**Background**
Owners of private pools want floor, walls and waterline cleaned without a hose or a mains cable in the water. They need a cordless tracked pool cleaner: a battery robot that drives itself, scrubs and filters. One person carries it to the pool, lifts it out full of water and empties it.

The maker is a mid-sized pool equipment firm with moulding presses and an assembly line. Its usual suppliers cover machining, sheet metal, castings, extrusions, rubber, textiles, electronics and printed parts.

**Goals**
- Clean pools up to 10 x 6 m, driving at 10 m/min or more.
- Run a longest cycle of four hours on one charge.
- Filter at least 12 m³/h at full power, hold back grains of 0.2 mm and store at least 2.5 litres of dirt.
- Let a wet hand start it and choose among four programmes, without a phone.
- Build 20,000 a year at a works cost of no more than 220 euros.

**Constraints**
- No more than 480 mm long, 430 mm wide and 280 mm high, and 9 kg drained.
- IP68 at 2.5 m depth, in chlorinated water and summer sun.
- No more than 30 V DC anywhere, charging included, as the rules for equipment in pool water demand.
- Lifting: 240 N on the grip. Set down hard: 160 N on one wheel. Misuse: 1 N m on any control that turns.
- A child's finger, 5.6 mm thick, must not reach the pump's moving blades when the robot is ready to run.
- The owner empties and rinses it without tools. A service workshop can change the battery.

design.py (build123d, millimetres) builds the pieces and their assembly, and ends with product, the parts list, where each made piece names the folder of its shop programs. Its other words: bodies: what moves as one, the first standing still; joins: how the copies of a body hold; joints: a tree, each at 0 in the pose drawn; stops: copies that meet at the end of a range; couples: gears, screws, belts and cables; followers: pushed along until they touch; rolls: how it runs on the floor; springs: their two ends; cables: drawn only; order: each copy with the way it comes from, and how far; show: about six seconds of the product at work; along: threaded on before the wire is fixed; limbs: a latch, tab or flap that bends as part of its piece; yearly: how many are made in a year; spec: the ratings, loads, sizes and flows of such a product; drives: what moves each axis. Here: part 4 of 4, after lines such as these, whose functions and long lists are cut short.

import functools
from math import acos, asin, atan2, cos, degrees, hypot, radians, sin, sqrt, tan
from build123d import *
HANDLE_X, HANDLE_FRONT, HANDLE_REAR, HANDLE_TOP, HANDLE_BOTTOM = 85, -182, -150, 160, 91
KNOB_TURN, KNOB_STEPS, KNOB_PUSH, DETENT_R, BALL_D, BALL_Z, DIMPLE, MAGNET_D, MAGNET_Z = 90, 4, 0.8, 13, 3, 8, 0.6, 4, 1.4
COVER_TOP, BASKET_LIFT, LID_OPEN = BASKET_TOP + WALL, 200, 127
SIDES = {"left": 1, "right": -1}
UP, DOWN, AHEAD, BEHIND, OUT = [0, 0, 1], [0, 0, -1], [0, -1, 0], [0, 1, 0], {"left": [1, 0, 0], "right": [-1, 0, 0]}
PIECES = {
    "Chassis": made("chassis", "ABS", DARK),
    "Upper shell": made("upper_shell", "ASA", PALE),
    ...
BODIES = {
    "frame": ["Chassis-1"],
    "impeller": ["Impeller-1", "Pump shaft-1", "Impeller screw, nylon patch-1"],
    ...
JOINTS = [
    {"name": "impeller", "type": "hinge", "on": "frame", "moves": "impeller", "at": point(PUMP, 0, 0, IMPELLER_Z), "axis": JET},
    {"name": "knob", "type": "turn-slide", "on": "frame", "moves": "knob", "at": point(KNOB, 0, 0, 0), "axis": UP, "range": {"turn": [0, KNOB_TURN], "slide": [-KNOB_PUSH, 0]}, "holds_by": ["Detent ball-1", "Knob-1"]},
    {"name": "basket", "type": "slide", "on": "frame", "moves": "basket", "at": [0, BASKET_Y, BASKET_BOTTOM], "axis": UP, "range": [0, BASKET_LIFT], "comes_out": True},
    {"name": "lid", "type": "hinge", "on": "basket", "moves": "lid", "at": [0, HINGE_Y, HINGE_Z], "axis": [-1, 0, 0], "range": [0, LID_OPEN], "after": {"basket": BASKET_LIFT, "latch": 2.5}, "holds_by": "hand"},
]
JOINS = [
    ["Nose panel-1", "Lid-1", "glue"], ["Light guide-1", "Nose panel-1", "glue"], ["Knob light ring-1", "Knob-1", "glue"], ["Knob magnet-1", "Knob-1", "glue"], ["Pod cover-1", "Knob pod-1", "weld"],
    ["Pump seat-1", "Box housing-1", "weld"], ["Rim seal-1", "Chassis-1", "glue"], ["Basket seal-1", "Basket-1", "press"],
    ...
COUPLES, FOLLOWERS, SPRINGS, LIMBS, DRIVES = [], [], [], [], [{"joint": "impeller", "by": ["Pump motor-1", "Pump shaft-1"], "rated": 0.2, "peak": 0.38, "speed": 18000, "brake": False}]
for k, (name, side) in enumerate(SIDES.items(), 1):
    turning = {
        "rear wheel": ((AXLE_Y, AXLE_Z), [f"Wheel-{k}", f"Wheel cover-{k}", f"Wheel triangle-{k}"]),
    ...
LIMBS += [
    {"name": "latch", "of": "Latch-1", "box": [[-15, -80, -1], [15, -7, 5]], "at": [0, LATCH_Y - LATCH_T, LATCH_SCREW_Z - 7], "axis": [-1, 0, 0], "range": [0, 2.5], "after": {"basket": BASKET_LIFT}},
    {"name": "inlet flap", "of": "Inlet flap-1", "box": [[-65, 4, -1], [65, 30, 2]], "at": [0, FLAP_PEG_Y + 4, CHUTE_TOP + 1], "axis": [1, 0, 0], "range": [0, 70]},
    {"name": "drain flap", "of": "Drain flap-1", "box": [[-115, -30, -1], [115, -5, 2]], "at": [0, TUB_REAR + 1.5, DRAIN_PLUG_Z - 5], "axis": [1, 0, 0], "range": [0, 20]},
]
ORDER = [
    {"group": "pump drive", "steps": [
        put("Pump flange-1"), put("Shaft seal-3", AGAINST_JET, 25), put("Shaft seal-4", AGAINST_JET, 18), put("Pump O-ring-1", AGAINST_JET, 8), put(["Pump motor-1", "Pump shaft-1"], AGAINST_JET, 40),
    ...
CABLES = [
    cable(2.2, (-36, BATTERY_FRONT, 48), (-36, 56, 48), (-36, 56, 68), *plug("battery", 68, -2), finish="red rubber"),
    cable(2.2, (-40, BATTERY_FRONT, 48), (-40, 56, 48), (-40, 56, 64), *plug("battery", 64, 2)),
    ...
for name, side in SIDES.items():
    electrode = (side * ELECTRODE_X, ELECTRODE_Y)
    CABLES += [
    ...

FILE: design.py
product = {
    "name": "Cordless tracked pool cleaner robot",
    "yearly": 20000,
    "pieces": PIECES,
    "bodies": BODIES,
    "joins": JOINS,
    "joints": JOINTS,
    "stops": [{"joint": "lid", "at": LID_OPEN, "between": ["Lid-1", "Basket-1"]}, *({"joint": "knob.turn", "at": end, "between": ["Knob-1", "Knob pod-1"]} for end in (0, KNOB_TURN))],
    "couples": COUPLES,
    "followers": FOLLOWERS,
    "springs": SPRINGS,
    "limbs": LIMBS,
    "drives": DRIVES,
    "rolls": {"along": AHEAD, "wheels": [[f"{name} {end} wheel", f"Wheel-{k + n}"] for k, name in enumerate(SIDES, 1) for n, end in ((0, "rear"), (2, "front"))]},
    "cables": CABLES,
    "order": ORDER,
    "show": [
        {"move": {"knob.slide": -KNOB_PUSH}, "seconds": 0.2},
        {"move": {"knob.slide": 0, "knob.turn": 60}, "seconds": 0.6},
        {"move": {"impeller": 720, "inlet flap": 60}, "seconds": 0.4},
        {"move": {"roll": 400, "impeller": 4320}, "seconds": 2.5, "steady": True},
        {"move": {"inlet flap": 0}, "seconds": 0.2},
        {"move": {"basket": BASKET_LIFT}, "seconds": 1},
        {"move": {"latch": 2.5}, "seconds": 0.2},
        {"move": {"lid": 90}, "seconds": 0.8},
    ],
    "spec": {"size": [390, 420, 240], "grams": 8000, "volts": 25.6, "watts": 25, "run_hours": 4, "ip": 68, "depth_m": 2.5,  # watts: the mean over the longest cycle
             "loads": [{"on": "Upper shell-1", "newtons": 240, "way": AHEAD, "at": [0, HANDLE_FRONT, 125]}, {"on": "Wheel-1", "newtons": 160, "way": UP}, {"joint": "knob", "newton_metres": 1}]},
}
